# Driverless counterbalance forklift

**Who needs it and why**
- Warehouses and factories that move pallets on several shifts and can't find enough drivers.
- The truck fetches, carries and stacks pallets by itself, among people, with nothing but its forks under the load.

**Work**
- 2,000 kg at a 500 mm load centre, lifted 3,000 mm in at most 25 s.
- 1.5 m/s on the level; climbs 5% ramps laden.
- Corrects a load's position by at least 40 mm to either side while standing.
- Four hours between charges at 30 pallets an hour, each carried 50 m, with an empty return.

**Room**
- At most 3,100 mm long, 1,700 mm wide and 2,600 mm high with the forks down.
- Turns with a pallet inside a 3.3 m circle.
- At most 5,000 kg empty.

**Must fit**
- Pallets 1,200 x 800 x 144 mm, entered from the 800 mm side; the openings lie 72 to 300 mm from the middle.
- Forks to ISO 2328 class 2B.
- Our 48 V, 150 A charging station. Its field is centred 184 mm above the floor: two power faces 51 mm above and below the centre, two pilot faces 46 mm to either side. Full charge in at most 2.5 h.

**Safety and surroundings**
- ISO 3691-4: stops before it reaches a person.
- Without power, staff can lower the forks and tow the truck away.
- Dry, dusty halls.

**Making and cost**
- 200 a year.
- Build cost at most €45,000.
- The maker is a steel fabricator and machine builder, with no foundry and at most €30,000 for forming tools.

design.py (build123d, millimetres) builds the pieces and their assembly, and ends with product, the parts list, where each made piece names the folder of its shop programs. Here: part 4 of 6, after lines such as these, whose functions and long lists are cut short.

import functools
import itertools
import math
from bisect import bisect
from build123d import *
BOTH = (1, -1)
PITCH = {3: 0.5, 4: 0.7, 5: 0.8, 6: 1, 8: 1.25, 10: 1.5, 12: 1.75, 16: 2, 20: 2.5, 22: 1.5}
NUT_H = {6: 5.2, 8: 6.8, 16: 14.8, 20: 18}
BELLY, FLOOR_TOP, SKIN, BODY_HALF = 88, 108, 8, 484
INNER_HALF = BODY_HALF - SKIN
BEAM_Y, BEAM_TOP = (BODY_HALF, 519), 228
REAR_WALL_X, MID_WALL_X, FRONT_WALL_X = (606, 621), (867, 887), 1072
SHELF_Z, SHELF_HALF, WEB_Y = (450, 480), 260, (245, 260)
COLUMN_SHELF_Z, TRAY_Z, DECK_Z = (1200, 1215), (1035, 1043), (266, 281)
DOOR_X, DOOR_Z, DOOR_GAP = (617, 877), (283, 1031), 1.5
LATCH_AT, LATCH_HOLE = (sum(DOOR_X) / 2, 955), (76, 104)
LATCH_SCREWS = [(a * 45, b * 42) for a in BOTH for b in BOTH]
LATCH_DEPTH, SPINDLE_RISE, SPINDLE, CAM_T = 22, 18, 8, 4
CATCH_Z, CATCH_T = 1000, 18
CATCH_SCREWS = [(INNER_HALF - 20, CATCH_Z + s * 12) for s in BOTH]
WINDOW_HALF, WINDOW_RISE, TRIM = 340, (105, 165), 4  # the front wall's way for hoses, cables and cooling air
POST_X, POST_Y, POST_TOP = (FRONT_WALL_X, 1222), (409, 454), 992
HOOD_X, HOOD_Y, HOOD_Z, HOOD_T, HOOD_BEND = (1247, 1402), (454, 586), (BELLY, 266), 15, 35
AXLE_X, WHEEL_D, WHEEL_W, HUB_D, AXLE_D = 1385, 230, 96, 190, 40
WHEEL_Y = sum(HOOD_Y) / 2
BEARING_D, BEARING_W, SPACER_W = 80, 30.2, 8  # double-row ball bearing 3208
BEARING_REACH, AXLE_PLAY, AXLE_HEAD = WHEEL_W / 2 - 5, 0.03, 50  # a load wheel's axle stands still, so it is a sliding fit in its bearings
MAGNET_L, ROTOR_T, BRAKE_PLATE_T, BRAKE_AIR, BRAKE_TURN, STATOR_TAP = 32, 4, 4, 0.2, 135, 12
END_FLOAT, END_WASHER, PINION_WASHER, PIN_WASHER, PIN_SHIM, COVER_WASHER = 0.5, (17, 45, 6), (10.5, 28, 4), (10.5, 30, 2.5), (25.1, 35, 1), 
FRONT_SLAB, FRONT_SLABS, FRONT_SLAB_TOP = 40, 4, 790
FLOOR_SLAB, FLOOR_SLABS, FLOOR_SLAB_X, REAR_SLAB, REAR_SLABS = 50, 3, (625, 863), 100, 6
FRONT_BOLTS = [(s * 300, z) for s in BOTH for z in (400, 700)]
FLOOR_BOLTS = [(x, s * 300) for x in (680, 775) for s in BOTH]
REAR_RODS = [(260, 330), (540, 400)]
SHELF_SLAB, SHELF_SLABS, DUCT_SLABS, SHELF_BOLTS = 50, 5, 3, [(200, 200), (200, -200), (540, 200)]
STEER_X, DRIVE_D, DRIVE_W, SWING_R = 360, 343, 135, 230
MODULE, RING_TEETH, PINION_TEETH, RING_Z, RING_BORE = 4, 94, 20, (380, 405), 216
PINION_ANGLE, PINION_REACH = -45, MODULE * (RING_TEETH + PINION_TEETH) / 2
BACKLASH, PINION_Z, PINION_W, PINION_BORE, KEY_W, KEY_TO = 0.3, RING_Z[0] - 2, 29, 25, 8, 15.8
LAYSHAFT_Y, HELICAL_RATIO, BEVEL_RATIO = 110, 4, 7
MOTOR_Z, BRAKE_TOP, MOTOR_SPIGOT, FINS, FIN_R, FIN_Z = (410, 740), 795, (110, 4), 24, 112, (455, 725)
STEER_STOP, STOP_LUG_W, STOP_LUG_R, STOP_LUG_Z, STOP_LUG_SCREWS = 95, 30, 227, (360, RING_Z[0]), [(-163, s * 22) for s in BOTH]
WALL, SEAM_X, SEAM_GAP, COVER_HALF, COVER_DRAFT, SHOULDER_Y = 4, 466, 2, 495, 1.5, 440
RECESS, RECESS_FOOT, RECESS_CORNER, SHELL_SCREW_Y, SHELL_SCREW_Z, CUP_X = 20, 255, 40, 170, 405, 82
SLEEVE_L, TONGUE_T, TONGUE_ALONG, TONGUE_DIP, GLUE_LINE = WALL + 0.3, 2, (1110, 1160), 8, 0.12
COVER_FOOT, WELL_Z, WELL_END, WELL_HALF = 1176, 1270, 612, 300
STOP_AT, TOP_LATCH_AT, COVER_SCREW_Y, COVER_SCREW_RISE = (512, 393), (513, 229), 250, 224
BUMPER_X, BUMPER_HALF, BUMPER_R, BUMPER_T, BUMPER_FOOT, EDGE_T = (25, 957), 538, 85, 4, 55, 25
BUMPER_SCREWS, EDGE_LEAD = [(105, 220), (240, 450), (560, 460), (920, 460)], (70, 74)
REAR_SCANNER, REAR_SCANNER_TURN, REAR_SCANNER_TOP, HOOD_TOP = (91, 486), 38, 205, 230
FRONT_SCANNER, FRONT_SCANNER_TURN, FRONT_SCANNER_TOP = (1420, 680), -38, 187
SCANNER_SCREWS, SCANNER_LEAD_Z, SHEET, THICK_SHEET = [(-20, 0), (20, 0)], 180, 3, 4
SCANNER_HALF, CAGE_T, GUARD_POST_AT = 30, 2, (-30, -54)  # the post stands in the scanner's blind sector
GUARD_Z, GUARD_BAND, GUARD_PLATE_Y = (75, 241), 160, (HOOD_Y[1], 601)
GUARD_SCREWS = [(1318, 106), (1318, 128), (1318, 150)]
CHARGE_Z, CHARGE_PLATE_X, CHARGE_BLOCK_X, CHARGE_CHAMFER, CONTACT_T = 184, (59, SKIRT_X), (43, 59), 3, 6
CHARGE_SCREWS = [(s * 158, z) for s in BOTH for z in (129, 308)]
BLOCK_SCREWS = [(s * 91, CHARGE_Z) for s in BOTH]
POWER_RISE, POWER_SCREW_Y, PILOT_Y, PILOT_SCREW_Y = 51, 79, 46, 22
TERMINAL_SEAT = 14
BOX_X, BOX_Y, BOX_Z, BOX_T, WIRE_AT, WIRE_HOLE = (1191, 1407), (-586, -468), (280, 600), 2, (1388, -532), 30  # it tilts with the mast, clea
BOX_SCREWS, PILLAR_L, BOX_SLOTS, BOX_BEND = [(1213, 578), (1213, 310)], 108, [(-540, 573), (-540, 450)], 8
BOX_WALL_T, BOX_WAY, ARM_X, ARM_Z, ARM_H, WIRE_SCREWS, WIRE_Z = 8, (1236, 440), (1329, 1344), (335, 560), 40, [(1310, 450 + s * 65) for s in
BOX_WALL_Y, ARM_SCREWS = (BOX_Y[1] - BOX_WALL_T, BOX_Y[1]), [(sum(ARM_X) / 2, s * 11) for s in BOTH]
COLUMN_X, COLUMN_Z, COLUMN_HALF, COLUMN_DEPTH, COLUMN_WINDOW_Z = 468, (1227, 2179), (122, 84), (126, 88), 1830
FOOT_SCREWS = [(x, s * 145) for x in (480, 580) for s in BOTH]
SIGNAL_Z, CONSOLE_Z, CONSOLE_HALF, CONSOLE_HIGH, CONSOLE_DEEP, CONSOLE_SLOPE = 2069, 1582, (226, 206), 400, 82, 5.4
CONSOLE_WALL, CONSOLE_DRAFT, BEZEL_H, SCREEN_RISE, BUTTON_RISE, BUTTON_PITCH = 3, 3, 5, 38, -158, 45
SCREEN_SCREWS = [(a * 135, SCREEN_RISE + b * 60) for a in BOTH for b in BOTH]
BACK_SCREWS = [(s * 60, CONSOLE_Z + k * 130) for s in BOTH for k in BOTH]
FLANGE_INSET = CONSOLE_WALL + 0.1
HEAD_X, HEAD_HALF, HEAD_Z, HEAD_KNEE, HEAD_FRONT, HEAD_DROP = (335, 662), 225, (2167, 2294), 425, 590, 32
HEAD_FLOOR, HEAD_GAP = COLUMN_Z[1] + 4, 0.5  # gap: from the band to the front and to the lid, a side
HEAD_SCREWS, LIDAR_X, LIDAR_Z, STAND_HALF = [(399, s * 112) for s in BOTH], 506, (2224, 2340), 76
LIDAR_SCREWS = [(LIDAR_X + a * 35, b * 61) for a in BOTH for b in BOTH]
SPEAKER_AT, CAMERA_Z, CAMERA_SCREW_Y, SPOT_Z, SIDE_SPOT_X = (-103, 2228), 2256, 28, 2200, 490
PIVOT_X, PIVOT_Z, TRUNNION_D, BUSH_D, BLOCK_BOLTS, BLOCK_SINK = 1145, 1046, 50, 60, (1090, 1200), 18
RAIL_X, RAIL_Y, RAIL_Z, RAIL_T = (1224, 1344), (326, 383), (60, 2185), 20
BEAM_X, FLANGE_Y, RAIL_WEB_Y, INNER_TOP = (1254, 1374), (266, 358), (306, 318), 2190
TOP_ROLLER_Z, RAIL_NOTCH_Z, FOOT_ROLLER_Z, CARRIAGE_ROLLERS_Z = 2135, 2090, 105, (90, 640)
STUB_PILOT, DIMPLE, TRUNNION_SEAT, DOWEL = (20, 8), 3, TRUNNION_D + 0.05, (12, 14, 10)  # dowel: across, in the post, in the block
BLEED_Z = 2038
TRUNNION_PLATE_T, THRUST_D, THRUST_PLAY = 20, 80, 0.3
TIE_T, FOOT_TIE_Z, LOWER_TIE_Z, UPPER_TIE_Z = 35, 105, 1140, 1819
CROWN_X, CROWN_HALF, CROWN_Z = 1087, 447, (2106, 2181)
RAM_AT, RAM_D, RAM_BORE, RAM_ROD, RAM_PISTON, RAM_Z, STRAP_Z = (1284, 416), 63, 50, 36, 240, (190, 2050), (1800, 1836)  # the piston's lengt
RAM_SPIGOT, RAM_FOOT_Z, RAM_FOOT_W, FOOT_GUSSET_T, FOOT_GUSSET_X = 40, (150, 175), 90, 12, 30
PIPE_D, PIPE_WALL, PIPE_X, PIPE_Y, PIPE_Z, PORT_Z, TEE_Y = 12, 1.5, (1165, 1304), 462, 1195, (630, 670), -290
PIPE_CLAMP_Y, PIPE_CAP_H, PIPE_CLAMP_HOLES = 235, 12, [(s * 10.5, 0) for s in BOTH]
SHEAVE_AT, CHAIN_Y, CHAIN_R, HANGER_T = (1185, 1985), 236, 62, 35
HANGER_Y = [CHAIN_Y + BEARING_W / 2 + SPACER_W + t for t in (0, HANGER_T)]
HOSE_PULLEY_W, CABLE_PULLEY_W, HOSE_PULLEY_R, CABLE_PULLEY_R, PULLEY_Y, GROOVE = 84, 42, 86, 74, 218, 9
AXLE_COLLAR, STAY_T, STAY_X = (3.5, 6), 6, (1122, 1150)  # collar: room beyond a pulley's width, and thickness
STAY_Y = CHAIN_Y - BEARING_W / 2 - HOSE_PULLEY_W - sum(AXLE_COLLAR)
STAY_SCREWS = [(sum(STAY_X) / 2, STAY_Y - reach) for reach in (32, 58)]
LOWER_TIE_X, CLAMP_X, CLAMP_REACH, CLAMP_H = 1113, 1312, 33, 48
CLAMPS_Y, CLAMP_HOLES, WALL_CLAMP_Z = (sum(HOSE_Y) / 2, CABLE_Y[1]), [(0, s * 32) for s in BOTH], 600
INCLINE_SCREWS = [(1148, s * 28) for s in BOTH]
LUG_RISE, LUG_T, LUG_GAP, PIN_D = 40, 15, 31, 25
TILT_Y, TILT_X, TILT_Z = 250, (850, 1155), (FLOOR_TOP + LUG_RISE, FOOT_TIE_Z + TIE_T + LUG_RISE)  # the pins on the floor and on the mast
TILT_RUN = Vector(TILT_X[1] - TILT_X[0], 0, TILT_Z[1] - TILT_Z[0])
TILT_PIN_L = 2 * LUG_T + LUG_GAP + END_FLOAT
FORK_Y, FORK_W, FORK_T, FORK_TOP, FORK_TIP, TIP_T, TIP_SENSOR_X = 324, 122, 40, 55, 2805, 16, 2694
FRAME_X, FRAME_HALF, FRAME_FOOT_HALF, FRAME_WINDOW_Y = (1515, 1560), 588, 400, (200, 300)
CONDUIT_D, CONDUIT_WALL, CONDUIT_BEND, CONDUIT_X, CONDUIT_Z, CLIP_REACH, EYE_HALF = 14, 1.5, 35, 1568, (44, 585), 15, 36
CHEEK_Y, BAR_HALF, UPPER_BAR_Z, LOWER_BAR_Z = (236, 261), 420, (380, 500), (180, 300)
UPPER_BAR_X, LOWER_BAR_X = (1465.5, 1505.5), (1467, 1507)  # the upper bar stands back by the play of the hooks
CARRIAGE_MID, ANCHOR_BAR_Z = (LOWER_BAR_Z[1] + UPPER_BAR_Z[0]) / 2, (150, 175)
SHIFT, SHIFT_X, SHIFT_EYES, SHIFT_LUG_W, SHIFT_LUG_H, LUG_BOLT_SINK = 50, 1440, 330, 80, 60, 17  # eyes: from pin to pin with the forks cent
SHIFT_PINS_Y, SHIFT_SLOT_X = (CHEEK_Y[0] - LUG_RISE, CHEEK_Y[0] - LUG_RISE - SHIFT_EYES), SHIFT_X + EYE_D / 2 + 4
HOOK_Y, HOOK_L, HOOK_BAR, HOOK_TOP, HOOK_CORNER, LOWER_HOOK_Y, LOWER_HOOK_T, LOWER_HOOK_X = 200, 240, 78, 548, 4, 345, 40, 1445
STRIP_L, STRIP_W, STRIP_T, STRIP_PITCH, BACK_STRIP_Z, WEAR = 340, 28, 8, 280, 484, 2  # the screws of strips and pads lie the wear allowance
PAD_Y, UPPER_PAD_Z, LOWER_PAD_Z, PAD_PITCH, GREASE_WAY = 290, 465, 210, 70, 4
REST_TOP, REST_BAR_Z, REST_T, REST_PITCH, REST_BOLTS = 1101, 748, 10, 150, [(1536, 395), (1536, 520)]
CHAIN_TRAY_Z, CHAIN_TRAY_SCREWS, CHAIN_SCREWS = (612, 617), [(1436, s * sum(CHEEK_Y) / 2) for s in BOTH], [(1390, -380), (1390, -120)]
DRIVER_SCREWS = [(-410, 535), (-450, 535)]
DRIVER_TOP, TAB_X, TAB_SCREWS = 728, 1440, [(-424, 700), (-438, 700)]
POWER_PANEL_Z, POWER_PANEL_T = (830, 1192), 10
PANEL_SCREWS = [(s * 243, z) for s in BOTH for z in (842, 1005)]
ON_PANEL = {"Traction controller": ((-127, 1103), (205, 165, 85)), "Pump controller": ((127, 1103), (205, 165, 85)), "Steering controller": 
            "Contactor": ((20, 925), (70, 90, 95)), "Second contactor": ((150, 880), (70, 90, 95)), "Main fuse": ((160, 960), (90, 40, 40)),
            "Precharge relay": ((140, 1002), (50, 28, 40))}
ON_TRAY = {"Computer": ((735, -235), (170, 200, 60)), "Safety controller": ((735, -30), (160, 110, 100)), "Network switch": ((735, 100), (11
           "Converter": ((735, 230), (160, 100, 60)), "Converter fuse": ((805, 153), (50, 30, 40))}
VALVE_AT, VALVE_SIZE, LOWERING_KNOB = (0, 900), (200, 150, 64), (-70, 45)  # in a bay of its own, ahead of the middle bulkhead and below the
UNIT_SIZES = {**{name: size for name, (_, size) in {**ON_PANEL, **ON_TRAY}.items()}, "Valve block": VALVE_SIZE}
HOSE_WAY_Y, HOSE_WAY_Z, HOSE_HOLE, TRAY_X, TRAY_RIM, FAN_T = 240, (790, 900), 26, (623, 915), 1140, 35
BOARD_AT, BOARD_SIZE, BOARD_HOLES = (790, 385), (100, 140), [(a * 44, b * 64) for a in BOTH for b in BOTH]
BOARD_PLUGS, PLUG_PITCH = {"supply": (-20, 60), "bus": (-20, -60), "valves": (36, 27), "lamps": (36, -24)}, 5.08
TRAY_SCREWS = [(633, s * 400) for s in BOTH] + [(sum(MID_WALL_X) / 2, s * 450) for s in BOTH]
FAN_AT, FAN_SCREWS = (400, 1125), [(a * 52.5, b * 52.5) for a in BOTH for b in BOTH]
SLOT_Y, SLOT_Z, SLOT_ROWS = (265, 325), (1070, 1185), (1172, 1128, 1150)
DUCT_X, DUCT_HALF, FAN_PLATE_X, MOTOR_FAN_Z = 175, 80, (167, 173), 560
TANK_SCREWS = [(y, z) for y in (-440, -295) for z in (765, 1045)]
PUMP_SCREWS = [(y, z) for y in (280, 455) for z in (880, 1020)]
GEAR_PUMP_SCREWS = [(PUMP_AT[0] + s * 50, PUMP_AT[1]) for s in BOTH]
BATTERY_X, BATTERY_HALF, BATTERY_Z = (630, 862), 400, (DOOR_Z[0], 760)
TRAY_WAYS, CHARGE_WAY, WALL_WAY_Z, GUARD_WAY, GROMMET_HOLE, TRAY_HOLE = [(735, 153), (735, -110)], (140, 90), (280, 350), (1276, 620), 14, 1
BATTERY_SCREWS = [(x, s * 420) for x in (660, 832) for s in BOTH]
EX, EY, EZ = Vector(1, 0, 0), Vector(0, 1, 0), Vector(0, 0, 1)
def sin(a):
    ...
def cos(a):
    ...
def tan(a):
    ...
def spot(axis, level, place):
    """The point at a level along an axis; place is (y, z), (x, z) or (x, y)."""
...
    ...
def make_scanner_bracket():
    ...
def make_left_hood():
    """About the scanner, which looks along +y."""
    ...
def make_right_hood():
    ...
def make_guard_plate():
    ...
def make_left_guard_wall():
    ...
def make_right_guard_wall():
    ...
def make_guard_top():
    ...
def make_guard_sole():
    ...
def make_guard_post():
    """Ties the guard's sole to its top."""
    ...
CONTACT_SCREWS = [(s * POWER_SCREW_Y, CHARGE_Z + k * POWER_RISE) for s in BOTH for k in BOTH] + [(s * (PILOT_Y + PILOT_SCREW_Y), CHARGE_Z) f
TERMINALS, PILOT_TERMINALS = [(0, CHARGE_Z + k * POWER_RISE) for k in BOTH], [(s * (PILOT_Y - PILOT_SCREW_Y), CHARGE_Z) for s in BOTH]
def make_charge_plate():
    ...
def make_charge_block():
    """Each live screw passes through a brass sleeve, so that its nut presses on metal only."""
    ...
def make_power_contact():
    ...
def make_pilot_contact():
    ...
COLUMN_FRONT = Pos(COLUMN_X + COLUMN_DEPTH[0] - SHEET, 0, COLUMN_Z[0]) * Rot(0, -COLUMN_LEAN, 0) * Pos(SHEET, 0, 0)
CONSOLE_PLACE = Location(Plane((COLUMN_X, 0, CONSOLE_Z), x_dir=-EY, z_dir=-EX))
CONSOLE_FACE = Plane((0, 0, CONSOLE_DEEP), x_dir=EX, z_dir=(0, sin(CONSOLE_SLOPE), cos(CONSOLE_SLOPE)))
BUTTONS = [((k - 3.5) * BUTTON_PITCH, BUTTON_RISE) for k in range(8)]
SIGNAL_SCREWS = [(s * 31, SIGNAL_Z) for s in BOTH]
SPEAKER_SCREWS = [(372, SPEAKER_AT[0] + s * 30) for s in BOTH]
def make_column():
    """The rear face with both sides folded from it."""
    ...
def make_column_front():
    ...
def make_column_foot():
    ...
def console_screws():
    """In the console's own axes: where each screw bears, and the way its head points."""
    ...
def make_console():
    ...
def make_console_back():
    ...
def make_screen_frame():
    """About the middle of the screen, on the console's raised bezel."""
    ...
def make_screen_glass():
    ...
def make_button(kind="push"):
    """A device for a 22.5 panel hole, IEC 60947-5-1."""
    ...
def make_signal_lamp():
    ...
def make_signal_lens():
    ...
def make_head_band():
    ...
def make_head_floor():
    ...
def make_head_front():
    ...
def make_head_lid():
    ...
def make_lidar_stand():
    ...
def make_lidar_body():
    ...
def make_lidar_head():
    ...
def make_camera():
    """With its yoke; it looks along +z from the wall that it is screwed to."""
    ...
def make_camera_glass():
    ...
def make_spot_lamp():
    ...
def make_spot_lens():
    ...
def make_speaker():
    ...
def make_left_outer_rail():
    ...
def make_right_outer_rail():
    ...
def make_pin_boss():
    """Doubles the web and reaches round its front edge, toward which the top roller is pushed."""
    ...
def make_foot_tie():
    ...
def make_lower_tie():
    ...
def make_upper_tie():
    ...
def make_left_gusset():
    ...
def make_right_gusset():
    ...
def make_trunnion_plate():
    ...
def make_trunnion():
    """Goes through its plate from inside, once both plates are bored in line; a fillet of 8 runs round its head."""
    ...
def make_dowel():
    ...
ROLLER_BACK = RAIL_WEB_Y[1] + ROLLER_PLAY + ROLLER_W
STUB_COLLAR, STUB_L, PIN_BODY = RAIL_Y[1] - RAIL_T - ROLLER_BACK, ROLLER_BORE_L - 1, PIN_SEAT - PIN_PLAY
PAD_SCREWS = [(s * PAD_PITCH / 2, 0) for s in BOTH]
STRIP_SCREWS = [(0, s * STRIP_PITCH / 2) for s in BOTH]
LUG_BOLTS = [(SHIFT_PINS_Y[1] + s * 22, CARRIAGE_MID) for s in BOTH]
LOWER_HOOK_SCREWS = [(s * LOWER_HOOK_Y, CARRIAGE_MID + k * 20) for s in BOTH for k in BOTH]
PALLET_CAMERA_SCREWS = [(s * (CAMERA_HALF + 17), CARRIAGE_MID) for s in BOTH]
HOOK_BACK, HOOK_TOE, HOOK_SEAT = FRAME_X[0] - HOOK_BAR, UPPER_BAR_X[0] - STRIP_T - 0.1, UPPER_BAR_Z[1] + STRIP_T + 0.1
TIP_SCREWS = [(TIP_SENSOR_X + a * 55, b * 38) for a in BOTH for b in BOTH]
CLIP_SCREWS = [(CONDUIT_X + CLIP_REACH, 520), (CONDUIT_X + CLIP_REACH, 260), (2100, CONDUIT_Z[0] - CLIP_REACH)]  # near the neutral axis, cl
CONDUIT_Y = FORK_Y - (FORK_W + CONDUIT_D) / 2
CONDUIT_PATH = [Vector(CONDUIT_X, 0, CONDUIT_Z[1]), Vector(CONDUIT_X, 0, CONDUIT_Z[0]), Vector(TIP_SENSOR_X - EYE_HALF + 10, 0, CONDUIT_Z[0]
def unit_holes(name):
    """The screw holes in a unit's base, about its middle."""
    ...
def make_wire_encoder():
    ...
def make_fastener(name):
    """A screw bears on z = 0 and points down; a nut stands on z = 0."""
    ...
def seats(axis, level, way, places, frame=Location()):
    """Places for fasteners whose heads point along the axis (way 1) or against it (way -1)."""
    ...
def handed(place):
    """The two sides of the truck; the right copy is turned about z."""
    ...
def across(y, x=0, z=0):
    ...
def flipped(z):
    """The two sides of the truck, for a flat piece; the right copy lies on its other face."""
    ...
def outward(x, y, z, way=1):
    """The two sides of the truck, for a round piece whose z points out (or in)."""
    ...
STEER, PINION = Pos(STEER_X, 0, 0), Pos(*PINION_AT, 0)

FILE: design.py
PINION_PHASE = Rot(0, 0, PINION_ANGLE + 180 + PINION_ANGLE * RING_TEETH / PINION_TEETH - 180 / PINION_TEETH)
DRIVE_AXLE = Location(Plane((STEER_X, 0, DRIVE_D / 2), x_dir=EX, z_dir=EY))
DOORS = handed((LATCH_AT[0], BODY_HALF, LATCH_AT[1]))
SCANNERS = [at * Pos(0, 0, REAR_SCANNER_TOP) for at in REAR_SCANNERS] + [at * Pos(0, 0, FRONT_SCANNER_TOP) for at in FRONT_SCANNERS]
FACE = CONSOLE_PLACE * Location(CONSOLE_FACE)
SCREEN = FACE * Pos(0, SCREEN_RISE, BEZEL_H)
SIGNAL = Location(Plane((COLUMN_X, 0, SIGNAL_Z), x_dir=EY, z_dir=-EX))
CAMERA = Location(Plane((HEAD_X[0], 0, CAMERA_Z), x_dir=-EY, z_dir=-EX))
SPOTS = [Location(Plane((HEAD_X[0], 0, SPOT_Z), x_dir=-EY, z_dir=-EX)), *[Location(Plane((SIDE_SPOT_X, s * HEAD_HALF, SPOT_Z), x_dir=EX * -s, z_dir=EY * s)) for s in BOTH]]
STOPS = [Location(stop_plane(s)) for s in BOTH]
TILT_CYLINDERS = [Location(Plane((TILT_X[0], s * TILT_Y, TILT_Z[0]), x_dir=EY.cross(TILT_RUN), z_dir=TILT_RUN)) for s in BOTH]
TILT_LUGS_Y = [s * TILT_Y + k * (LUG_GAP + LUG_T) / 2 for s in BOTH for k in BOTH]
TILT_PINS = [at for x, z in zip(TILT_X, TILT_Z) for at in outward(x, TILT_Y - LUG_GAP / 2 - LUG_T, z, -1)]
SHIFT_PINS = [Pos(SHIFT_X, y, CARRIAGE_MID + high) for y, high in zip(SHIFT_PINS_Y, (LUG_GAP / 2 + LUG_T, SHIFT_LUG_H / 2 + PIN_SHIM[2]))]
PIN_ENDS = [at * Pos(0, 0, -TILT_PIN_L) * Rot(180, 0, 0) for at in TILT_PINS + SHIFT_PINS]
LOAD_WHEELS = outward(AXLE_X, WHEEL_Y, WHEEL_D / 2)
WHEEL_BRAKES = [Location(Plane((AXLE_X, s * WHEEL_Y, WHEEL_D / 2), x_dir=(cos(BRAKE_TURN), 0, sin(BRAKE_TURN)), z_dir=EY * s)) for s in BOTH]
AXLE_ENDS = outward(AXLE_X, HOOD_Y[0], WHEEL_D / 2, -1) + outward(SHEAVE_AT[0], HANGER_Y[1], SHEAVE_AT[1])
TOP_ROLLERS = [Location(Plane((sum(BEAM_X) / 2, s * ROLLER_BACK, TOP_ROLLER_Z), x_dir=EZ, z_dir=EY * s)) for s in BOTH]
BLEED_ELBOWS = [Location(Plane((RAM_AT[0] - RAM_D / 2, s * RAM_AT[1], BLEED_Z), x_dir=EZ, z_dir=-EX)) for s in BOTH]
PADS = [at for x, z in ((UPPER_BAR_X[1], UPPER_PAD_Z), (LOWER_BAR_X[1], LOWER_PAD_Z)) for at in across(PAD_Y, x, z)]
STRIPS = across(HOOK_Y, sum(UPPER_BAR_X) / 2, UPPER_BAR_Z[1]) + [at * Rot(0, -90, 0) for at in across(HOOK_Y, UPPER_BAR_X[0], BACK_STRIP_Z)]
NIPPLES = [*across(sum(POST_Y) / 2, PIVOT_X, 2 * PIVOT_Z - POST_TOP), *[at * Rot(0, -90, 0) for at in across(PAD_Y, LOWER_BAR_X[0], LOWER_PAD_Z) + across(HOOK_Y, HOOK_BACK, BACK_STRIP_Z)],
           *across(HOOK_Y, sum(UPPER_BAR_X) / 2, HOOK_TOP)]
CLIPS = [Location(Plane((x, s * (FORK_Y - FORK_W / 2), z), x_dir=way, z_dir=EY * -s)) for s in BOTH for (x, z), way in zip(CLIP_SCREWS, (EX, EX, -EZ))]
TIE_CLAMPS, BAR_CLAMPS = [Pos(LOWER_TIE_X, y, LOWER_TIE_Z + TIE_T / 2) * Rot(0, -90, 0) for y in CLAMPS_Y], [Pos(CLAMP_X, y, ANCHOR_BAR_Z[1]) for y in CLAMPS_Y]
WALL_CLAMPS = [at * Rot(0, 90, 0) for at in across(TILT_Y, FRONT_WALL_X, WALL_CLAMP_Z)]
HOSE_CLAMPS, CABLE_CLAMPS = zip(TIE_CLAMPS, BAR_CLAMPS)
PIPE_CLAMPS = across(PIPE_CLAMP_Y, PIPE_X[0], PIPE_Z)
SHIFT_CYLINDER = Location(Plane((SHIFT_X, SHIFT_PINS_Y[0], CARRIAGE_MID), x_dir=EX, z_dir=-EY))
ANCHOR_X = (SHEAVE_AT[0] - CHAIN_R, SHEAVE_AT[0] + CHAIN_R)

STUBS = outward(sum(RAIL_X) / 2, RAIL_WEB_Y[1], FOOT_ROLLER_Z) + [at for z in CARRIAGE_ROLLERS_Z for at in outward(sum(BEAM_X) / 2, CHEEK_Y[1], z)]
BEARINGS = [at * Pos(0, 0, k * (BEARING_REACH - BEARING_W / 2)) for at in LOAD_WHEELS for k in BOTH] + outward(SHEAVE_AT[0], CHAIN_Y, SHEAVE_AT[1])
UNITS = {**{name: Location(Plane((REAR_WALL_X[0] - POWER_PANEL_T, *at), x_dir=-EY, z_dir=-EX)) for name, (at, _) in ON_PANEL.items()},
         **{name: Pos(*at, TRAY_Z[1]) for name, (at, _) in ON_TRAY.items()}, "Valve block": Location(Plane((MID_WALL_X[1], *VALVE_AT), x_dir=EY, z_dir=EX))}
HOSE_GROMMETS = [seats("x", sum(wall) / 2, 1, [(s * HOSE_WAY_Y, z) for s in BOTH]) for wall, z in zip((REAR_WALL_X, MID_WALL_X), HOSE_WAY_Z)]
GROMMETS = [*[at * toward((0, SHEET / 2 - 45, SCANNER_LEAD_Z), EY) for at in REAR_SCANNERS], *across(GUARD_WAY[1], GUARD_WAY[0], GUARD_Z[1] - SHEET / 2),
            *outward(SIDE_SPOT_X, STAND_HALF - SHEET / 2, SPOT_Z)]
FANS, MOTOR_FAN = across(FAN_AT[0], REAR_WALL_X[1], FAN_AT[1]), Pos(FAN_PLATE_X[0], 0, MOTOR_FAN_Z) * Rot(0, 0, 180)
STACK_TOP, BOARD_Z = FLOOR_TOP + REAR_SLABS * REAR_SLAB, TRAY_Z[1] + 8
CONTACT_FACE, BLOCK_T = CHARGE_BLOCK_X[0] - CONTACT_T, CHARGE_BLOCK_X[1] - CHARGE_BLOCK_X[0]
COVER_SEATS = (seats("x", CUP_X, -1, [(s * SHELL_SCREW_Y, SHELL_SCREW_Z) for s in BOTH])
               + seats("z", SLEEVE_L, 1, [(s * COVER_SCREW_Y, COVER_SCREW_RISE) for s in BOTH], Location(FRONT_PLANE)))
BLOCK_SEATS, CAM_SEATS = seats("x", CHARGE_BLOCK_X[0], -1, BLOCK_SCREWS), [at for door in DOORS for at in seats("y", -LATCH_DEPTH - CAM_T, -1, [(0, SPINDLE_RISE)], door)]


def on_washer(washer, places):
    return [at * Pos(0, 0, washer[2]) for at in places]


# Steel screws are class 8.8 or better. Those in steel or in a bought unit go in with medium-strength threadlocker; chain anchors and terminals have two nuts each
# The axle bolts are tightened to 130 N m, and the pinion screw to 42 N m
FASTENERS = {
    "Front weight bolt": ("ISO4762 M20x180", seats("x", MID_WALL_X[1] + FRONT_SLABS * FRONT_SLAB, 1, FRONT_BOLTS)),
    "Floor weight bolt": ("ISO4017 M20x190", seats("z", BELLY, -1, FLOOR_BOLTS)),
    "Weight rod": ("ROD M20x670", seats("z", BELLY - 22, -1, each_side(REAR_RODS))),
    "Weight nut": ("ISO4032 M20", seats("z", BELLY, -1, each_side(REAR_RODS)) + seats("z", STACK_TOP, 1, each_side(REAR_RODS))),
    "Shelf weight bolt": ("ISO4762 M20x280", seats("z", SHELF_Z[1] + SHELF_SLABS * SHELF_SLAB, 1, SHELF_BOLTS)),
    "Axle bolt": ("ISO4017 M16x25", on_washer(END_WASHER, AXLE_ENDS)),
    "Disc screw": ("ISO10642 M8x45", [at for wheel in LOAD_WHEELS for at in seats("z", WHEEL_W / 2, 1, DISC_SCREWS, wheel)]),
    "Wheel brake screw": ("ISO10642 M8x25", [at for s in BOTH for at in seats("y", s * HOOD_Y[0], -s, STATOR_SCREWS)]),
    "Pin screw": ("ISO4762 M10x16", on_washer(PIN_WASHER, PIN_ENDS)),
    "Wheel bolt": ("ISO4017 M12x35", seats("z", 22, -1, WHEEL_BOLTS, DRIVE_AXLE)),
    "Ring bolt": ("ISO4762 M12x75", seats("z", 434, 1, RING_BOLTS, STEER)),
    "Stop lug screw": ("ISO4762 M10x40", seats("z", STOP_LUG_Z[0], -1, STOP_LUG_SCREWS, STEER)),
    "Motor screw": ("ISO4762 M8x30", seats("z", MOTOR_Z[0] + 12, 1, MOTOR_BOLTS, STEER)),
    "Brake screw": ("ISO4762 M6x65", seats("z", BRAKE_TOP, 1, BRAKE_BOLTS, STEER)),
    "Encoder screw": ("ISO4762 M4x12", seats("z", BRAKE_TOP + 3, 1, ENCODER_SCREWS, STEER)),
    "Slewing bolt": ("ISO4762 M12x60", seats("z", SHELF_Z[1], 1, SLEW_BOLTS, STEER)),
    "Steering screw": ("ISO4762 M8x30", seats("z", SHELF_Z[1] + 12, 1, STEER_BOLTS, PINION)),
    "Pinion screw": ("ISO4762 M10x20", seats("z", PINION_Z - PINION_WASHER[2], -1, [PINION_AT])),
    "Tank screw": ("ISO4762 M8x20", seats("x", REAR_WALL_X[0] - 5, -1, TANK_SCREWS)),
    "Pump screw": ("ISO4762 M8x20", seats("z", 823, -1, GEAR_PUMP_SCREWS)),
    "Pump motor screw": ("ISO4762 M8x20", seats("x", REAR_WALL_X[0] - 8, -1, PUMP_SCREWS)),
    "Power unit screw": ("ISO4762 M5x14", [at for name in ON_PANEL for at in seats("z", 6, 1, unit_holes(name), UNITS[name])]),
    "Panel screw": ("ISO4762 M8x20", seats("x", REAR_WALL_X[0] - POWER_PANEL_T, -1, PANEL_SCREWS)),
    "Control unit screw": ("ISO4762 M5x12", [at for name in ON_TRAY for at in seats("z", 6, 1, unit_holes(name), UNITS[name])]),
    "Valve screw": ("ISO4762 M5x20", seats("z", 6, 1, unit_holes("Valve block"), UNITS["Valve block"])),
    "Board screw": ("ISO4762 M3x16", seats("z", BOARD_Z + 1.6, 1, moved(BOARD_HOLES, BOARD_AT))),
    "Tray screw": ("ISO4762 M8x20", seats("z", TRAY_Z[1], 1, TRAY_SCREWS)),
    "Fan screw": ("ISO4762 M4x45", [at for fan in FANS for at in seats("x", FAN_T, 1, FAN_SCREWS, fan)]),
    "Motor fan screw": ("ISO4762 M4x40", seats("x", FAN_T, 1, FAN_SCREWS, MOTOR_FAN)),
    "Battery screw": ("ISO4762 M10x25", seats("z", BATTERY_Z[0] + 6, 1, BATTERY_SCREWS)),
    "Latch screw": ("ISO7380 M4x10", [at for door in DOORS for at in seats("y", 2, 1, LATCH_SCREWS, door)]),
    "Catch screw": ("ISO4762 M4x25", seats("x", MID_WALL_X[0] - CATCH_T, -1, [(s * y, z) for s in BOTH for y, z in CATCH_SCREWS])),
    "Cam screw": ("ISO4762 M6x10", on_washer(COVER_WASHER, CAM_SEATS)),
    "Shell screw": ("ISO7380 M6x16", on_washer(COVER_WASHER, COVER_SEATS[:2])),
    "Cover screw": ("ISO7380 M6x12", on_washer(COVER_WASHER, COVER_SEATS[2:])),
    "Bumper screw": ("ISO4762 M8x20", seats("z", BELLY - BUMPER_T, -1, each_side(BUMPER_SCREWS))),
    "Rear scanner screw": ("ISO7380 M5x35", [at for frame in REAR_SCANNERS for at in seats("z", HOOD_TOP, 1, SCANNER_SCREWS, frame)]),
    "Front scanner screw": ("ISO7380 M5x60", [at for frame in FRONT_SCANNERS for at in seats("z", GUARD_Z[1], 1, SCANNER_SCREWS, frame)]),
    "Guard screw": ("ISO4762 M10x30", [at for s in BOTH for at in seats("y", s * GUARD_PLATE_Y[1], s, GUARD_SCREWS)]),
    "Charge plate screw": ("ISO10642 M8x16", seats("x", CHARGE_PLATE_X[0], -1, CHARGE_SCREWS)),
    "Charge block screw": ("ISO7380 M6x25", on_washer(COVER_WASHER, BLOCK_SEATS)),
    "Contact screw": ("ISO10642 M6x20", seats("x", CONTACT_FACE, -1, CONTACT_SCREWS)),
    "Pilot screw": ("ISO10642 M6x35", seats("x", CONTACT_FACE, -1, PILOT_TERMINALS)),
    "Pilot nut": ("ISO4032 M6", [at for k in range(2) for at in seats("x", CHARGE_BLOCK_X[1] + k * NUT_H[6], 1, PILOT_TERMINALS)]),
    "Terminal screw": ("ISO10642 M8x40", seats("x", CONTACT_FACE, -1, TERMINALS)),
    "Terminal nut": ("ISO4032 M8", [at for k in range(2) for at in seats("x", CHARGE_BLOCK_X[1] + k * NUT_H[8], 1, TERMINALS)]),
    "Box screw": ("ISO7380 M5x10", seats("y", BOX_Y[0], -1, BOX_SCREWS)),
    "Box wall screw": ("ISO4762 M6x20", seats("y", BOX_WALL_Y[0], -1, BOX_WALL_SCREWS)),
    "Height encoder screw": ("ISO4762 M6x12", seats("y", BOX_WALL_Y[0] - 4, -1, WIRE_SCREWS)),
    "Column screw": ("ISO4762 M10x25", seats("z", COLUMN_Z[0], 1, FOOT_SCREWS)),
    "Signal nut": ("CLINCH M4", seats("x", COLUMN_X + SHEET, 1, SIGNAL_SCREWS)),
    "Column nut": ("CLINCH M6", seats("x", COLUMN_X + SHEET, 1, BACK_SCREWS)),
    "Console nut": ("CLINCH M4", [CONSOLE_PLACE * toward(at - way * (FLANGE_INSET * cos(CONSOLE_DRAFT) + SHEET), -way) for at, way in console_screws()]),
    "Lidar nut": ("CLINCH M5", seats("z", LIDAR_Z[0] - SHEET, -1, LIDAR_SCREWS)),
    "Signal screw": ("ISO7380 M4x10", seats("x", COLUMN_X - 5, -1, SIGNAL_SCREWS)),
    "Console back screw": ("ISO4762 M6x10", seats("x", COLUMN_X - SHEET, -1, BACK_SCREWS)),
    "Screen screw": ("ISO4762 M4x8", seats("z", BEZEL_H - CONSOLE_WALL, -1, SCREEN_SCREWS, FACE)),
    "Console screw": ("ISO7380 M4x10", [CONSOLE_PLACE * toward(at, way) for at, way in console_screws()]),
    "Camera screw": ("ISO4762 M5x10", seats("z", -SHEET, -1, [(s * CAMERA_SCREW_Y, 0) for s in BOTH], CAMERA)),
    "Lamp screw": ("ISO4762 M5x10", [at for lamp in SPOTS for at in seats("z", -SHEET, -1, [(s * 15, 0) for s in BOTH], lamp)]),
    "Speaker screw": ("ISO4762 M5x12", seats("z", COLUMN_Z[1], -1, SPEAKER_SCREWS)),
    "Lidar screw": ("ISO4762 M5x12", seats("z", LIDAR_Z[0] + 6, 1, LIDAR_SCREWS)),
    "Lid screw": ("ISO7380 M5x10", seats("z", HEAD_Z[1], 1, HEAD_SCREWS)),
    "Pivot bolt": ("ISO4762 M16x120", seats("z", 2 * PIVOT_Z - POST_TOP - BLOCK_SINK, 1, each_side([(x, sum(POST_Y) / 2) for x in BLOCK_BOLTS]))),
    "Ram foot screw": ("ISO4762 M16x45", seats("z", RAM_FOOT_Z[0], -1, each_side([RAM_AT]))),
    "Ram head screw": ("ISO10642 M12x90", seats("z", CROWN_Z[1], 1, each_side([RAM_AT]))),
    "Stay bolt": ("ISO4762 M16x25", seats("y", STAY_Y - STAY_T, -1, [SHEAVE_AT])),
    "Stay screw": ("ISO4762 M8x20", seats("z", CROWN_Z[0] - STAY_T, -1, STAY_SCREWS)),
    "Set screw": ("ISO4026 M8x30", seats("z", TOP_ROLLER_Z + PIN_BODY / 2 - DIMPLE + 30, 1, each_side([(sum(BEAM_X) / 2, RAIL_Y[1] - RAIL_T / 2)]))),
    "Clamp screw": ("ISO4762 M6x55", [at for clamp in TIE_CLAMPS + BAR_CLAMPS + WALL_CLAMPS for at in seats("z", CLAMP_H, 1, CLAMP_HOLES, clamp)]),
    "Pipe clamp screw": ("ISO4762 M6x40", [at for clamp in PIPE_CLAMPS for at in seats("z", PIPE_CAP_H, 1, PIPE_CLAMP_HOLES, clamp)]),
    "Strap screw": ("ISO4762 M8x16", [at for s in BOTH for at in seats("y", s * (RAM_AT[1] - 1), s, [(RAM_AT[0] + k * 50, sum(STRAP_Z) / 2) for k in BOTH])]),
    "Inclinometer screw": ("ISO4762 M5x12", seats("z", LOWER_TIE_Z - 4, -1, INCLINE_SCREWS)),
    "Mast anchor nut": ("ISO4032 M16", [at for z, way in ((UPPER_TIE_Z + TIE_T, 1), (UPPER_TIE_Z, -1)) for at in seats("z", z, way, each_side([(ANCHOR_X[0], CHAIN_Y)]))]),
    "Carriage anchor nut": ("ISO4032 M16", [at for z, way in ((ANCHOR_BAR_Z[1], 1), (ANCHOR_BAR_Z[0], -1)) for at in seats("z", z, way, each_side([(ANCHOR_X[1], CHAIN_Y)]))]),
    "Pad screw": ("ISO10642 M6x16", [at for pad in PADS for at in seats("x", STRIP_T - WEAR, 1, PAD_SCREWS, pad)]),
    "Strip screw": ("ISO10642 M5x16", [at for strip in STRIPS for at in seats("z", STRIP_T - WEAR, 1, STRIP_SCREWS, strip)]),
    "Lug bolt": ("ISO4762 M16x55", seats("x", FRAME_X[1] - LUG_BOLT_SINK, 1, LUG_BOLTS)),
    "Lower hook bolt": ("ISO4762 M12x100", seats("x", LOWER_HOOK_X, -1, LOWER_HOOK_SCREWS)),
    "Clip screw": ("ISO7380 M5x12", [at * Pos(0, 0, 4) for at in CLIPS]),
    "Tip screw": ("ISO10642 M5x25", [at for s in BOTH for at in seats("z", FORK_TOP, 1, moved(TIP_SCREWS, (0, s * FORK_Y)))]),
    "Backrest bolt": ("ISO10642 M12x35", [at for s in BOTH for at in seats("y", s * (FRAME_HALF + REST_T), s, REST_BOLTS)]),
    "Chain tray screw": ("ISO4762 M8x20", seats("z", CHAIN_TRAY_Z[1], 1, CHAIN_TRAY_SCREWS)),
    "Cable chain screw": ("ISO7380 M5x10", seats("z", CHAIN_TRAY_Z[1] + 4, 1, CHAIN_SCREWS)),
    "Driver screw": ("ISO4762 M8x16", seats("x", FRAME_X[0] - THICK_SHEET, -1, DRIVER_SCREWS)),
    "Chain end screw": ("ISO7380 M5x10", seats("x", TAB_X, -1, TAB_SCREWS)),
    "Pallet camera screw": ("ISO4762 M6x16", seats("x", FRAME_X[0] - 5, -1, PALLET_CAMERA_SCREWS)),
}
COUNT = {name: len(places) for name, (_, places) in FASTENERS.items()}


def fitted(name, piece, places):
    COUNT[name] = len(places)
    return [place * piece for place in places]


def fasteners(name):
    size, places = FASTENERS[name]
    return [place * make_fastener(size) for place in places]


def copies(*names):
    """Every copy of the pieces named; a name that ends in a number stands for itself."""
    return [c for n in names for c in ([n] if n[-1].isdigit() else [f"{n}-{k + 1}" for k in range(COUNT.get(n, 1))])]


def put(names, way=EZ, travel=300, **more):
    names = [names] if isinstance(names, str) else names
    return {"put": [c for n in names for c in ([n] if n[0] == "@" else copies(n))], "from": list(way), "travel": travel, **more}


def put_along(names, *moves):
    return {"put": [c for n in names for c in ([n] if n[0] == "@" else copies(n))], "path": [list(m) for m in moves]}


def put_sides(name, travel, way=1):
    return [put(f"{name}-{k}", EY * s * way, travel) for k, s in SIDES]


def driven(name, numbers=None, then=()):
    """The steps that drive a set of fasteners, each along its own axis; then: their further way out."""
    size, places = FASTENERS[name]
    travel, ways = int((size + "x35").split("x")[1]) + 8, {}
    for k in numbers or range(1, len(places) + 1):
        ways.setdefault(tuple(round(v, 5) for v in Plane(places[k - 1]).z_dir), []).append(f"{name}-{k}")
    return [put_along(names, Vector(way) * travel, *then) if then else put(names, way, travel) for way, names in ways.items()]


def group(name, *steps):
    return {"group": name, "steps": list(steps)}


def caged_scanner(k):
    return group(f"scanner {k}", put([f"Scanner-{k}", f"Scanner window-{k}"]), put(f"Scanner cage-{k}", travel=70))


def joined(how, first, *others):
    return [[a, b, how] for a in copies(first) for b in copies(*others)]


def paired(how, a, b):
    """Joins the copies of a, in their order, to equal shares of the copies of b."""
    a, b = copies(a), copies(b)
    return [[a[k * len(a) // len(b)], c, how] for k, c in enumerate(b)]


def tapped(axis, face, depth, d, places, male=False):
    return [{"male": male, "d": d, "pitch": PITCH[d], "from": list(spot(axis, face, q)), "to": list(spot(axis, face + depth, q))} for q in places]


def socket(name, along):
    """A point on a unit's socket strip."""
    return (UNITS[name] * Pos(along, 0, UNIT_SIZES[name][2] + 10)).position


def plug(name, along=0):
    """A point on one of the board's plugs."""
    x, y = moved([BOARD_PLUGS[name]], BOARD_AT)[0]
    return Vector(x, y + along, BOARD_Z + 10)


def level(point, z):
    return Vector(point.X, point.Y, z)


def lead(d, *way, finish="black rubber"):
    """A cable along corners, each rounded to its fourth number or to 3.3 diameters; a name sets the body that carries the corners after it."""
    body, corners = "chassis", []
    for item in way:
        if isinstance(item, str):
            body = item
        else:
            place = tuple(item.position if isinstance(item, Location) else item)
            corners.append((body, Vector(place[:3]), (*place, 3.3 * d)[3]))
    ways = [(b[1] - a[1]).normalized() for a, b in zip(corners, corners[1:])]
    points = [(*corners[0][:2], ways[0])]
    for (body, p, r), a, b in zip(corners[1:], ways, ways[1:]):
        half = a.get_angle(b) / 2
        if half > 1:
            points += [(body, p - a * r * tan(half), a), (body, p + (b - a).normalized() * (r / cos(half) - r), (a + b).normalized()), (body, p + b * r * tan(half), b)]
    return {"d": d, "finish": finish, "through": [[body, list(p), list(a)] for body, p, a in points + [(*corners[-1][:2], ways[-1])]]}


def over_sheave(r, y, start=180):
    return {"through": [["inner mast", [SHEAVE_AT[0] + r * cos(a), y, SHEAVE_AT[1] + r * sin(a)], [sin(a), 0, -cos(a)]] for a in (start, *range(150, -1, -30))]}


def out_of_valves(side, y, z):
    """From a side of the valve block, and up its bay to the height of the front window."""
    return [(PORT_X, side * VALVE_SIZE[0] / 2, z), (PORT_X, side * (VALVE_SIZE[0] / 2 + 30), z), (RISER_X, y, z + 20), (RISER_X, y, WINDOW_AT.Z)]


def through_battery_bay(side):
    """The pressure and the return hose, in one length through both bulkheads and over the battery's lugs."""
    y, (low, high) = side * HOSE_WAY_Y, HOSE_WAY_Z
    return [(655, y, low), (722, y, high), (PORT_X + 5, y, high), (PORT_X + 5, side * VALVE_SIZE[0] / 2, high)]


def to_power_bay(start, k):
    """From the tray through the right slot of the rear bulkhead, as the k-th lead there."""
    y, z = 8 * (k % 5) - 310, SLOT_ROWS[k // 5]
    return [start, level(start, 1190), (670, y, z), (470, y, z)]


def to_carriage(d, before, pulley_r, y, after):
    """Up from the mast's clamp, over a pulley and down to the carriage's clamp, which stays under the pulley at full lift."""
    r, riser, low = pulley_r - GROOVE + d / 2 + 0.2, LOWER_TIE_X - CLAMP_REACH, ANCHOR_BAR_Z[1] + CLAMP_REACH
    return join(lead(d, *before, "outer mast", (riser, y, WINDOW_AT.Z), (riser, y, UPPER_TIE_Z + TIE_T + 40), finish=HOSE), over_sheave(r, y, 165),
                lead(d, "carriage", (SHEAVE_AT[0] + r, y, low + 45), (SHEAVE_AT[0] + r, y, low), (CLAMP_X + 45, y, low), *after))


def join(first, *others):
    return {**first, "through": [p for run in (first, *others) for p in run["through"]]}

def to_fork_tip(side, z):
    """Through the conduit, down the inner side of a fork's shank and along its blade."""
    top, heel, end = (p + EY * side * CONDUIT_Y for p in CONDUIT_PATH)
    return [(1495.5, top.Y, z), level(top, z), (*heel, CONDUIT_BEND), end]


def made(material, finish, *names):
    return {name: {"folder": name.lower().replace(" ", "_"), "material": material, "finish": finish} for name in names}


def bought(name, finish, grams, *threads, **more):
    return {"bought": name, "finish": finish, "grams": grams, **({"threads": [t for some in threads for t in some]} if threads else {}), **more}


SIDES = ((1, 1), (2, -1))
ORIGIN = [(0, 0)]
POWER, HOSE, CHAIN = "#d86010 plastic", "#4a4b4d plastic", "blackened steel"
WINDOW_AT = FRONT_PLANE.from_local_coords((0, sum(WINDOW_RISE) / 2, -SKIN / 2))
PORT_X, RISER_X = 938, 985

if __name__ == "__main__":
    assembly = Compound(children=[
        Pos() * make_floor(),  # Floor-1
        Pos() * make_skirt(),  # Skirt-1
        *fitted("Side panel", make_side_panel(), across(BODY_HALF - SKIN / 2)),  # Side panel
        *fitted("Side beam", make_side_beam(), across(sum(BEAM_Y) / 2)),  # Side beam
        Pos() * make_rear_bulkhead(),  # Rear bulkhead-1
        Pos() * make_top_seal(),  # Top seal-1
        *fitted("Slot seal", make_slot_seal(), handed((sum(REAR_WALL_X) / 2, 0, 0))),  # Slot seal
        Pos() * make_middle_bulkhead(),  # Middle bulkhead-1
        Pos() * make_front_wall(),  # Front wall-1
        Location(FRONT_PLANE) * make_edge_trim(),  # Edge trim-1
        Pos() * make_front_deck(),  # Front deck-1
        *fitted("Drive web", make_drive_web(), across(sum(WEB_Y) / 2)),  # Drive web
        Pos() * make_drive_shelf(),  # Drive shelf-1
        *fitted("Steering stop", make_steering_stop(), [STEER * at for at in flipped(sum(STOP_LUG_Z) / 2)]),  # Steering stop
        Pos() * make_shell_lug(),  # Shell lug-1
        Pos() * make_fan_plate(),  # Fan plate-1
        Pos() * make_column_shelf(),  # Column shelf-1
        Pos() * make_tray_ledge(),  # Tray ledge-1
        *fitted("Mast post", make_mast_post(), across(sum(POST_Y) / 2)),  # Mast post
        *fitted("Dowel", make_dowel(), across(sum(POST_Y) / 2, PIVOT_X, POST_TOP)),  # Dowel
        *fitted("Post spacer", make_post_spacer(), across((POST_Y[1] + BODY_HALF) / 2)),  # Post spacer
        *fitted("Wheel hood", make_wheel_hood(), across(WHEEL_Y)),  # Wheel hood
        *fitted("Wheel cheek", make_wheel_cheek(), across(HOOD_Y[1] - HOOD_T / 2)),  # Wheel cheek
        Pos(0, HOOD_Y[0] + HOOD_T / 2, 0) * make_left_brake_cheek(),  # Left brake cheek-1
        Pos(0, -HOOD_Y[0] - HOOD_T / 2, 0) * make_right_brake_cheek(),  # Right brake cheek-1
        *fitted("Tilt lug", make_tilt_lug(), [Pos(x, y, z) for x, z in zip(TILT_X, TILT_Z) for y in TILT_LUGS_Y]),  # Tilt lug
        *fitted("Box arm", make_box_arm(), [Pos(0, 0, z) for z in ARM_Z]),  # Box arm
        Pos() * make_box_wall(),  # Box wall-1
        toward(spot("y", sum(BOX_WALL_Y) / 2, BOX_WAY), EY) * make_grommet(TRAY_HOLE, BOX_WALL_T),  # Box grommet-1
        *fitted("Pillar", make_pillar(), seats("y", BOX_WALL_Y[0], -1, BOX_SCREWS) + seats("z", HEAD_FLOOR, 1, HEAD_SCREWS)),  # Pillar
        Pos() * make_box_cover(),  # Box cover-1
        Pos() * make_box_top(),  # Box top-1
        Pos() * make_wire_encoder(),  # Height encoder-1
        *fitted("Front weight", make_front_weight(), [Pos(MID_WALL_X[1] + k * FRONT_SLAB, 0, 0) for k in range(FRONT_SLABS)]),  # Front weight
        *fitted("Floor weight", make_floor_weight(), [Pos(0, 0, FLOOR_TOP + k * FLOOR_SLAB) for k in range(FLOOR_SLABS)]),  # Floor weight
        *fitted("Rear weight", make_rear_weight(), [at for k in range(REAR_SLABS) for at in flipped(FLOOR_TOP + (k + 0.5) * REAR_SLAB)]),  # Rear weight
        *fitted("Duct weight", make_duct_weight(), [Pos(0, 0, SHELF_Z[1] + k * SHELF_SLAB) for k in range(DUCT_SLABS)]),  # Duct weight
        *fitted("Shelf weight", make_shelf_weight(), [Pos(0, 0, SHELF_Z[1] + k * SHELF_SLAB) for k in range(DUCT_SLABS, SHELF_SLABS)]),  # Shelf weight
        Pos() * make_battery_deck(),  # Battery deck-1
        *fitted("Wheel hub", make_wheel_hub(), LOAD_WHEELS),  # Wheel hub
        *fitted("Tyre", make_tyre(), LOAD_WHEELS),  # Tyre
        *fitted("Wheel brake", make_wheel_brake(), WHEEL_BRAKES),  # Wheel brake
        *fitted("Brake disc", make_brake_disc(), LOAD_WHEELS),  # Brake disc
        *fitted("Bearing outer ring", make_bearing_outer(), BEARINGS),  # Bearing outer ring
        *fitted("Bearing inner ring", make_bearing_inner(), BEARINGS),  # Bearing inner ring
        *fitted("Bearing spacer", make_bearing_spacer(), [at * Pos(0, 0, STATOR_BACK) for at in LOAD_WHEELS] + [at * Pos(0, 0, BEARING_W / 2) for at in BEARINGS[4:]]),  # Bearing spacer
        *fitted("Ring spacer", make_ring_spacer(), LOAD_WHEELS),  # Ring spacer
        *fitted("Wheel axle", make_wheel_axle(), [at * Pos(0, 0, BEARING_REACH) for at in LOAD_WHEELS]),  # Wheel axle
        *fitted("Axle washer", make_washer(*END_WASHER), AXLE_ENDS),  # Axle washer
        STEER * make_gearbox_case(),  # Gearbox case-1
        STEER * make_input_pinion(),  # Input pinion-1
        STEER * Pos(0, LAYSHAFT_Y, 0) * make_layshaft(),  # Layshaft-1
        DRIVE_AXLE * make_output_hub(),  # Output hub-1
        DRIVE_AXLE * make_drive_wheel(),  # Drive wheel-1
        STEER * make_drive_stator(),  # Drive stator-1
        STEER * make_drive_rotor(),  # Drive rotor-1
        STEER * make_drive_brake(),  # Drive brake-1
        STEER * make_drive_encoder(),  # Drive encoder-1
        STEER * make_slewing_outer(),  # Slewing outer ring-1
        STEER * make_slewing_inner(),  # Slewing inner ring-1
        STEER * make_steering_gear(),  # Steering gear-1
        STEER * make_stop_lug(),  # Stop lug-1
        PINION * Pos(0, 0, PINION_Z) * PINION_PHASE * make_steering_pinion(),  # Steering pinion-1
        PINION * Pos(0, 0, PINION_Z - PINION_WASHER[2]) * make_washer(*PINION_WASHER),  # Pinion washer-1
        PINION * make_steering_case(),  # Steering motor-1
        PINION * PINION_PHASE * make_steering_output(),  # Steering shaft-1
        Pos() * make_rear_shell(),  # Rear shell-1
        Pos() * make_rear_panel(),  # Rear panel-1
        Pos() * make_top_cover(),  # Top cover-1
        *fitted("Shell tongue", make_shell_tongue(), across(TOP_LATCH_AT[1])),  # Shell tongue
        *fitted("Latch boss", make_latch_boss(), across(TOP_LATCH_AT[1], TOP_LATCH_AT[0])),  # Latch boss
        *fitted("Cover sleeve", make_sleeve(SLEEVE_L), COVER_SEATS),  # Cover sleeve
        *fitted("Block sleeve", make_sleeve(BLOCK_T), BLOCK_SEATS + seats("x", CHARGE_BLOCK_X[0], -1, PILOT_TERMINALS)),  # Block sleeve
        *fitted("Terminal sleeve", make_sleeve(BLOCK_T, 8.2, TERMINAL_SEAT - 0.1), seats("x", CHARGE_BLOCK_X[0], -1, TERMINALS)),  # Terminal sleeve
        *fitted("Cover washer", make_washer(*COVER_WASHER), COVER_SEATS + BLOCK_SEATS + CAM_SEATS),  # Cover washer
        *fitted("Grommet", make_grommet(GROMMET_HOLE, SHEET), GROMMETS),  # Grommet
        *fitted("Tray grommet", make_grommet(TRAY_HOLE, TRAY_Z[1] - TRAY_Z[0]), seats("z", sum(TRAY_Z) / 2, 1, TRAY_WAYS)),  # Tray grommet
        *fitted("Rear hose grommet", make_grommet(HOSE_HOLE, REAR_WALL_X[1] - REAR_WALL_X[0]), HOSE_GROMMETS[0]),  # Rear hose grommet
        *fitted("Front hose grommet", make_grommet(HOSE_HOLE, MID_WALL_X[1] - MID_WALL_X[0]), HOSE_GROMMETS[1]),  # Front hose grommet
        *fitted("Top latch", make_top_latch(), across(TOP_LATCH_AT[1], TOP_LATCH_AT[0], WELL_Z)),  # Top latch
        *fitted("Stop button", make_stop_button(), STOPS),  # Stop button
        *fitted("Panel nut", make_panel_nut(), [at * Pos(0, 0, -WALL - 6.04) for at in STOPS] + [FACE * Pos(*q, -CONSOLE_WALL - 6) for q in BUTTONS]),  # Panel nut
        *fitted("Door", make_door(), DOORS),  # Door
        *fitted("Door hook", make_door_hook(), handed((LATCH_AT[0], INNER_HALF, DOOR_Z[0]))),  # Door hook
        *fitted("Door catch", make_door_catch(), [Pos(MID_WALL_X[0], s * INNER_HALF, CATCH_Z) * Rot(90 - 90 * s, 0, 0) for s in BOTH]),  # Door catch
        *fitted("Door latch", make_door_latch(), DOORS),  # Door latch
        *fitted("Latch cam", make_latch_cam(), DOORS),  # Latch cam
        Pos() * make_bumper_plate(),  # Bumper plate-1
        Pos() * make_bumper_band(),  # Bumper band-1
        Pos() * make_safety_edge(),  # Safety edge-1
        *fitted("Scanner bracket", make_scanner_bracket(), REAR_SCANNERS),  # Scanner bracket
        REAR_SCANNERS[0] * make_left_hood(),  # Left hood-1
        REAR_SCANNERS[1] * Rot(0, 0, 180) * make_right_hood(),  # Right hood-1
        *fitted("Scanner", make_scanner_body(), SCANNERS),  # Scanner
        *fitted("Scanner window", make_scanner_window(), SCANNERS),  # Scanner window
        *fitted("Scanner cage", make_scanner_cage(), SCANNERS),  # Scanner cage
        *fitted("Short spacer", make_short_spacer(), [at * Pos(*q, CAGE_T) for at in SCANNERS[:2] for q in SCANNER_SCREWS]),  # Short spacer
        *fitted("Long spacer", make_long_spacer(), [at * Pos(*q, CAGE_T) for at in SCANNERS[2:] for q in SCANNER_SCREWS]),  # Long spacer
        *fitted("Guard plate", make_guard_plate(), across(sum(GUARD_PLATE_Y) / 2)),  # Guard plate
        Pos() * make_left_guard_wall(),  # Left guard wall-1
        Pos() * make_right_guard_wall(),  # Right guard wall-1
        *fitted("Guard top", make_guard_top(), flipped(GUARD_Z[1] - SHEET / 2)),  # Guard top
        *fitted("Guard sole", make_guard_sole(), flipped(GUARD_Z[0] + SHEET / 2)),  # Guard sole
        *fitted("Guard post", make_guard_post(), [at * Pos(s * GUARD_POST_AT[0], GUARD_POST_AT[1], 0) for s, at in zip(BOTH, FRONT_SCANNERS)]),  # Guard post
        Pos() * make_charge_plate(),  # Charge plate-1
        Pos() * make_charge_block(),  # Charge block-1
        *fitted("Power contact", make_power_contact(), [Pos(CHARGE_BLOCK_X[0], *q) for q in TERMINALS]),  # Power contact
        *fitted("Pilot contact", make_pilot_contact(), across(PILOT_Y, CHARGE_BLOCK_X[0], CHARGE_Z)),  # Pilot contact
        Pos() * make_column(),  # Column-1
        COLUMN_FRONT * make_column_front(),  # Column front-1
        Pos() * make_column_foot(),  # Column foot-1
        CONSOLE_PLACE * make_console(),  # Console-1
        CONSOLE_PLACE * make_console_back(),  # Console back-1
        SCREEN * make_screen_frame(),  # Screen-1
        SCREEN * make_screen_glass(),  # Screen glass-1
        FACE * Pos(*BUTTONS[0], 0) * make_button("selector"),  # Selector-1
        FACE * Pos(*BUTTONS[1], 0) * make_button(),  # Pause button-1
        FACE * Pos(*BUTTONS[2], 0) * make_button(),  # Start button-1
        FACE * Pos(*BUTTONS[3], 0) * make_button(),  # Reset button-1
        *fitted("Blanking plug", make_button("blank"), [FACE * Pos(*q, 0) for q in BUTTONS[4:7]]),  # Blanking plug
        FACE * Pos(*BUTTONS[7], 0) * make_button("key"),  # Key switch-1
        SIGNAL * make_signal_lamp(),  # Signal lamp-1
        SIGNAL * make_signal_lens(),  # Signal lens-1
        Pos() * make_head_band(),  # Head band-1
        Pos() * make_head_floor(),  # Head floor-1
        Pos() * make_head_front(),  # Head front-1
        Pos() * make_head_lid(),  # Head lid-1
        Pos() * make_lidar_stand(),  # Lidar stand-1
        Pos() * make_lidar_body(),  # Lidar-1
        Pos(LIDAR_X, 0, 0) * make_lidar_head(),  # Lidar head-1
        CAMERA * make_camera(),  # Camera-1
        CAMERA * make_camera_glass(),  # Camera glass-1
        *fitted("Spot lamp", make_spot_lamp(), SPOTS),  # Spot lamp
        *fitted("Spot lens", make_spot_lens(), SPOTS),  # Spot lens
        Pos() * make_speaker(),  # Speaker-1
        Pos() * make_left_outer_rail(),  # Left outer rail-1
        Pos() * make_right_outer_rail(),  # Right outer rail-1
        *fitted("Pin boss", make_pin_boss(), flipped(TOP_ROLLER_Z)),  # Pin boss
        Pos() * make_foot_tie(),  # Foot tie-1
        Pos() * make_lower_tie(),  # Lower tie-1
        Pos() * make_upper_tie(),  # Upper tie-1
        Pos() * make_left_gusset(),  # Left gusset-1
        Pos() * make_right_gusset(),  # Right gusset-1
        *fitted("Trunnion plate", make_trunnion_plate(), across(RAIL_Y[1] + TRUNNION_PLATE_T / 2)),  # Trunnion plate
        *fitted("Trunnion", make_trunnion(), outward(PIVOT_X, RAIL_Y[1], PIVOT_Z)),  # Trunnion
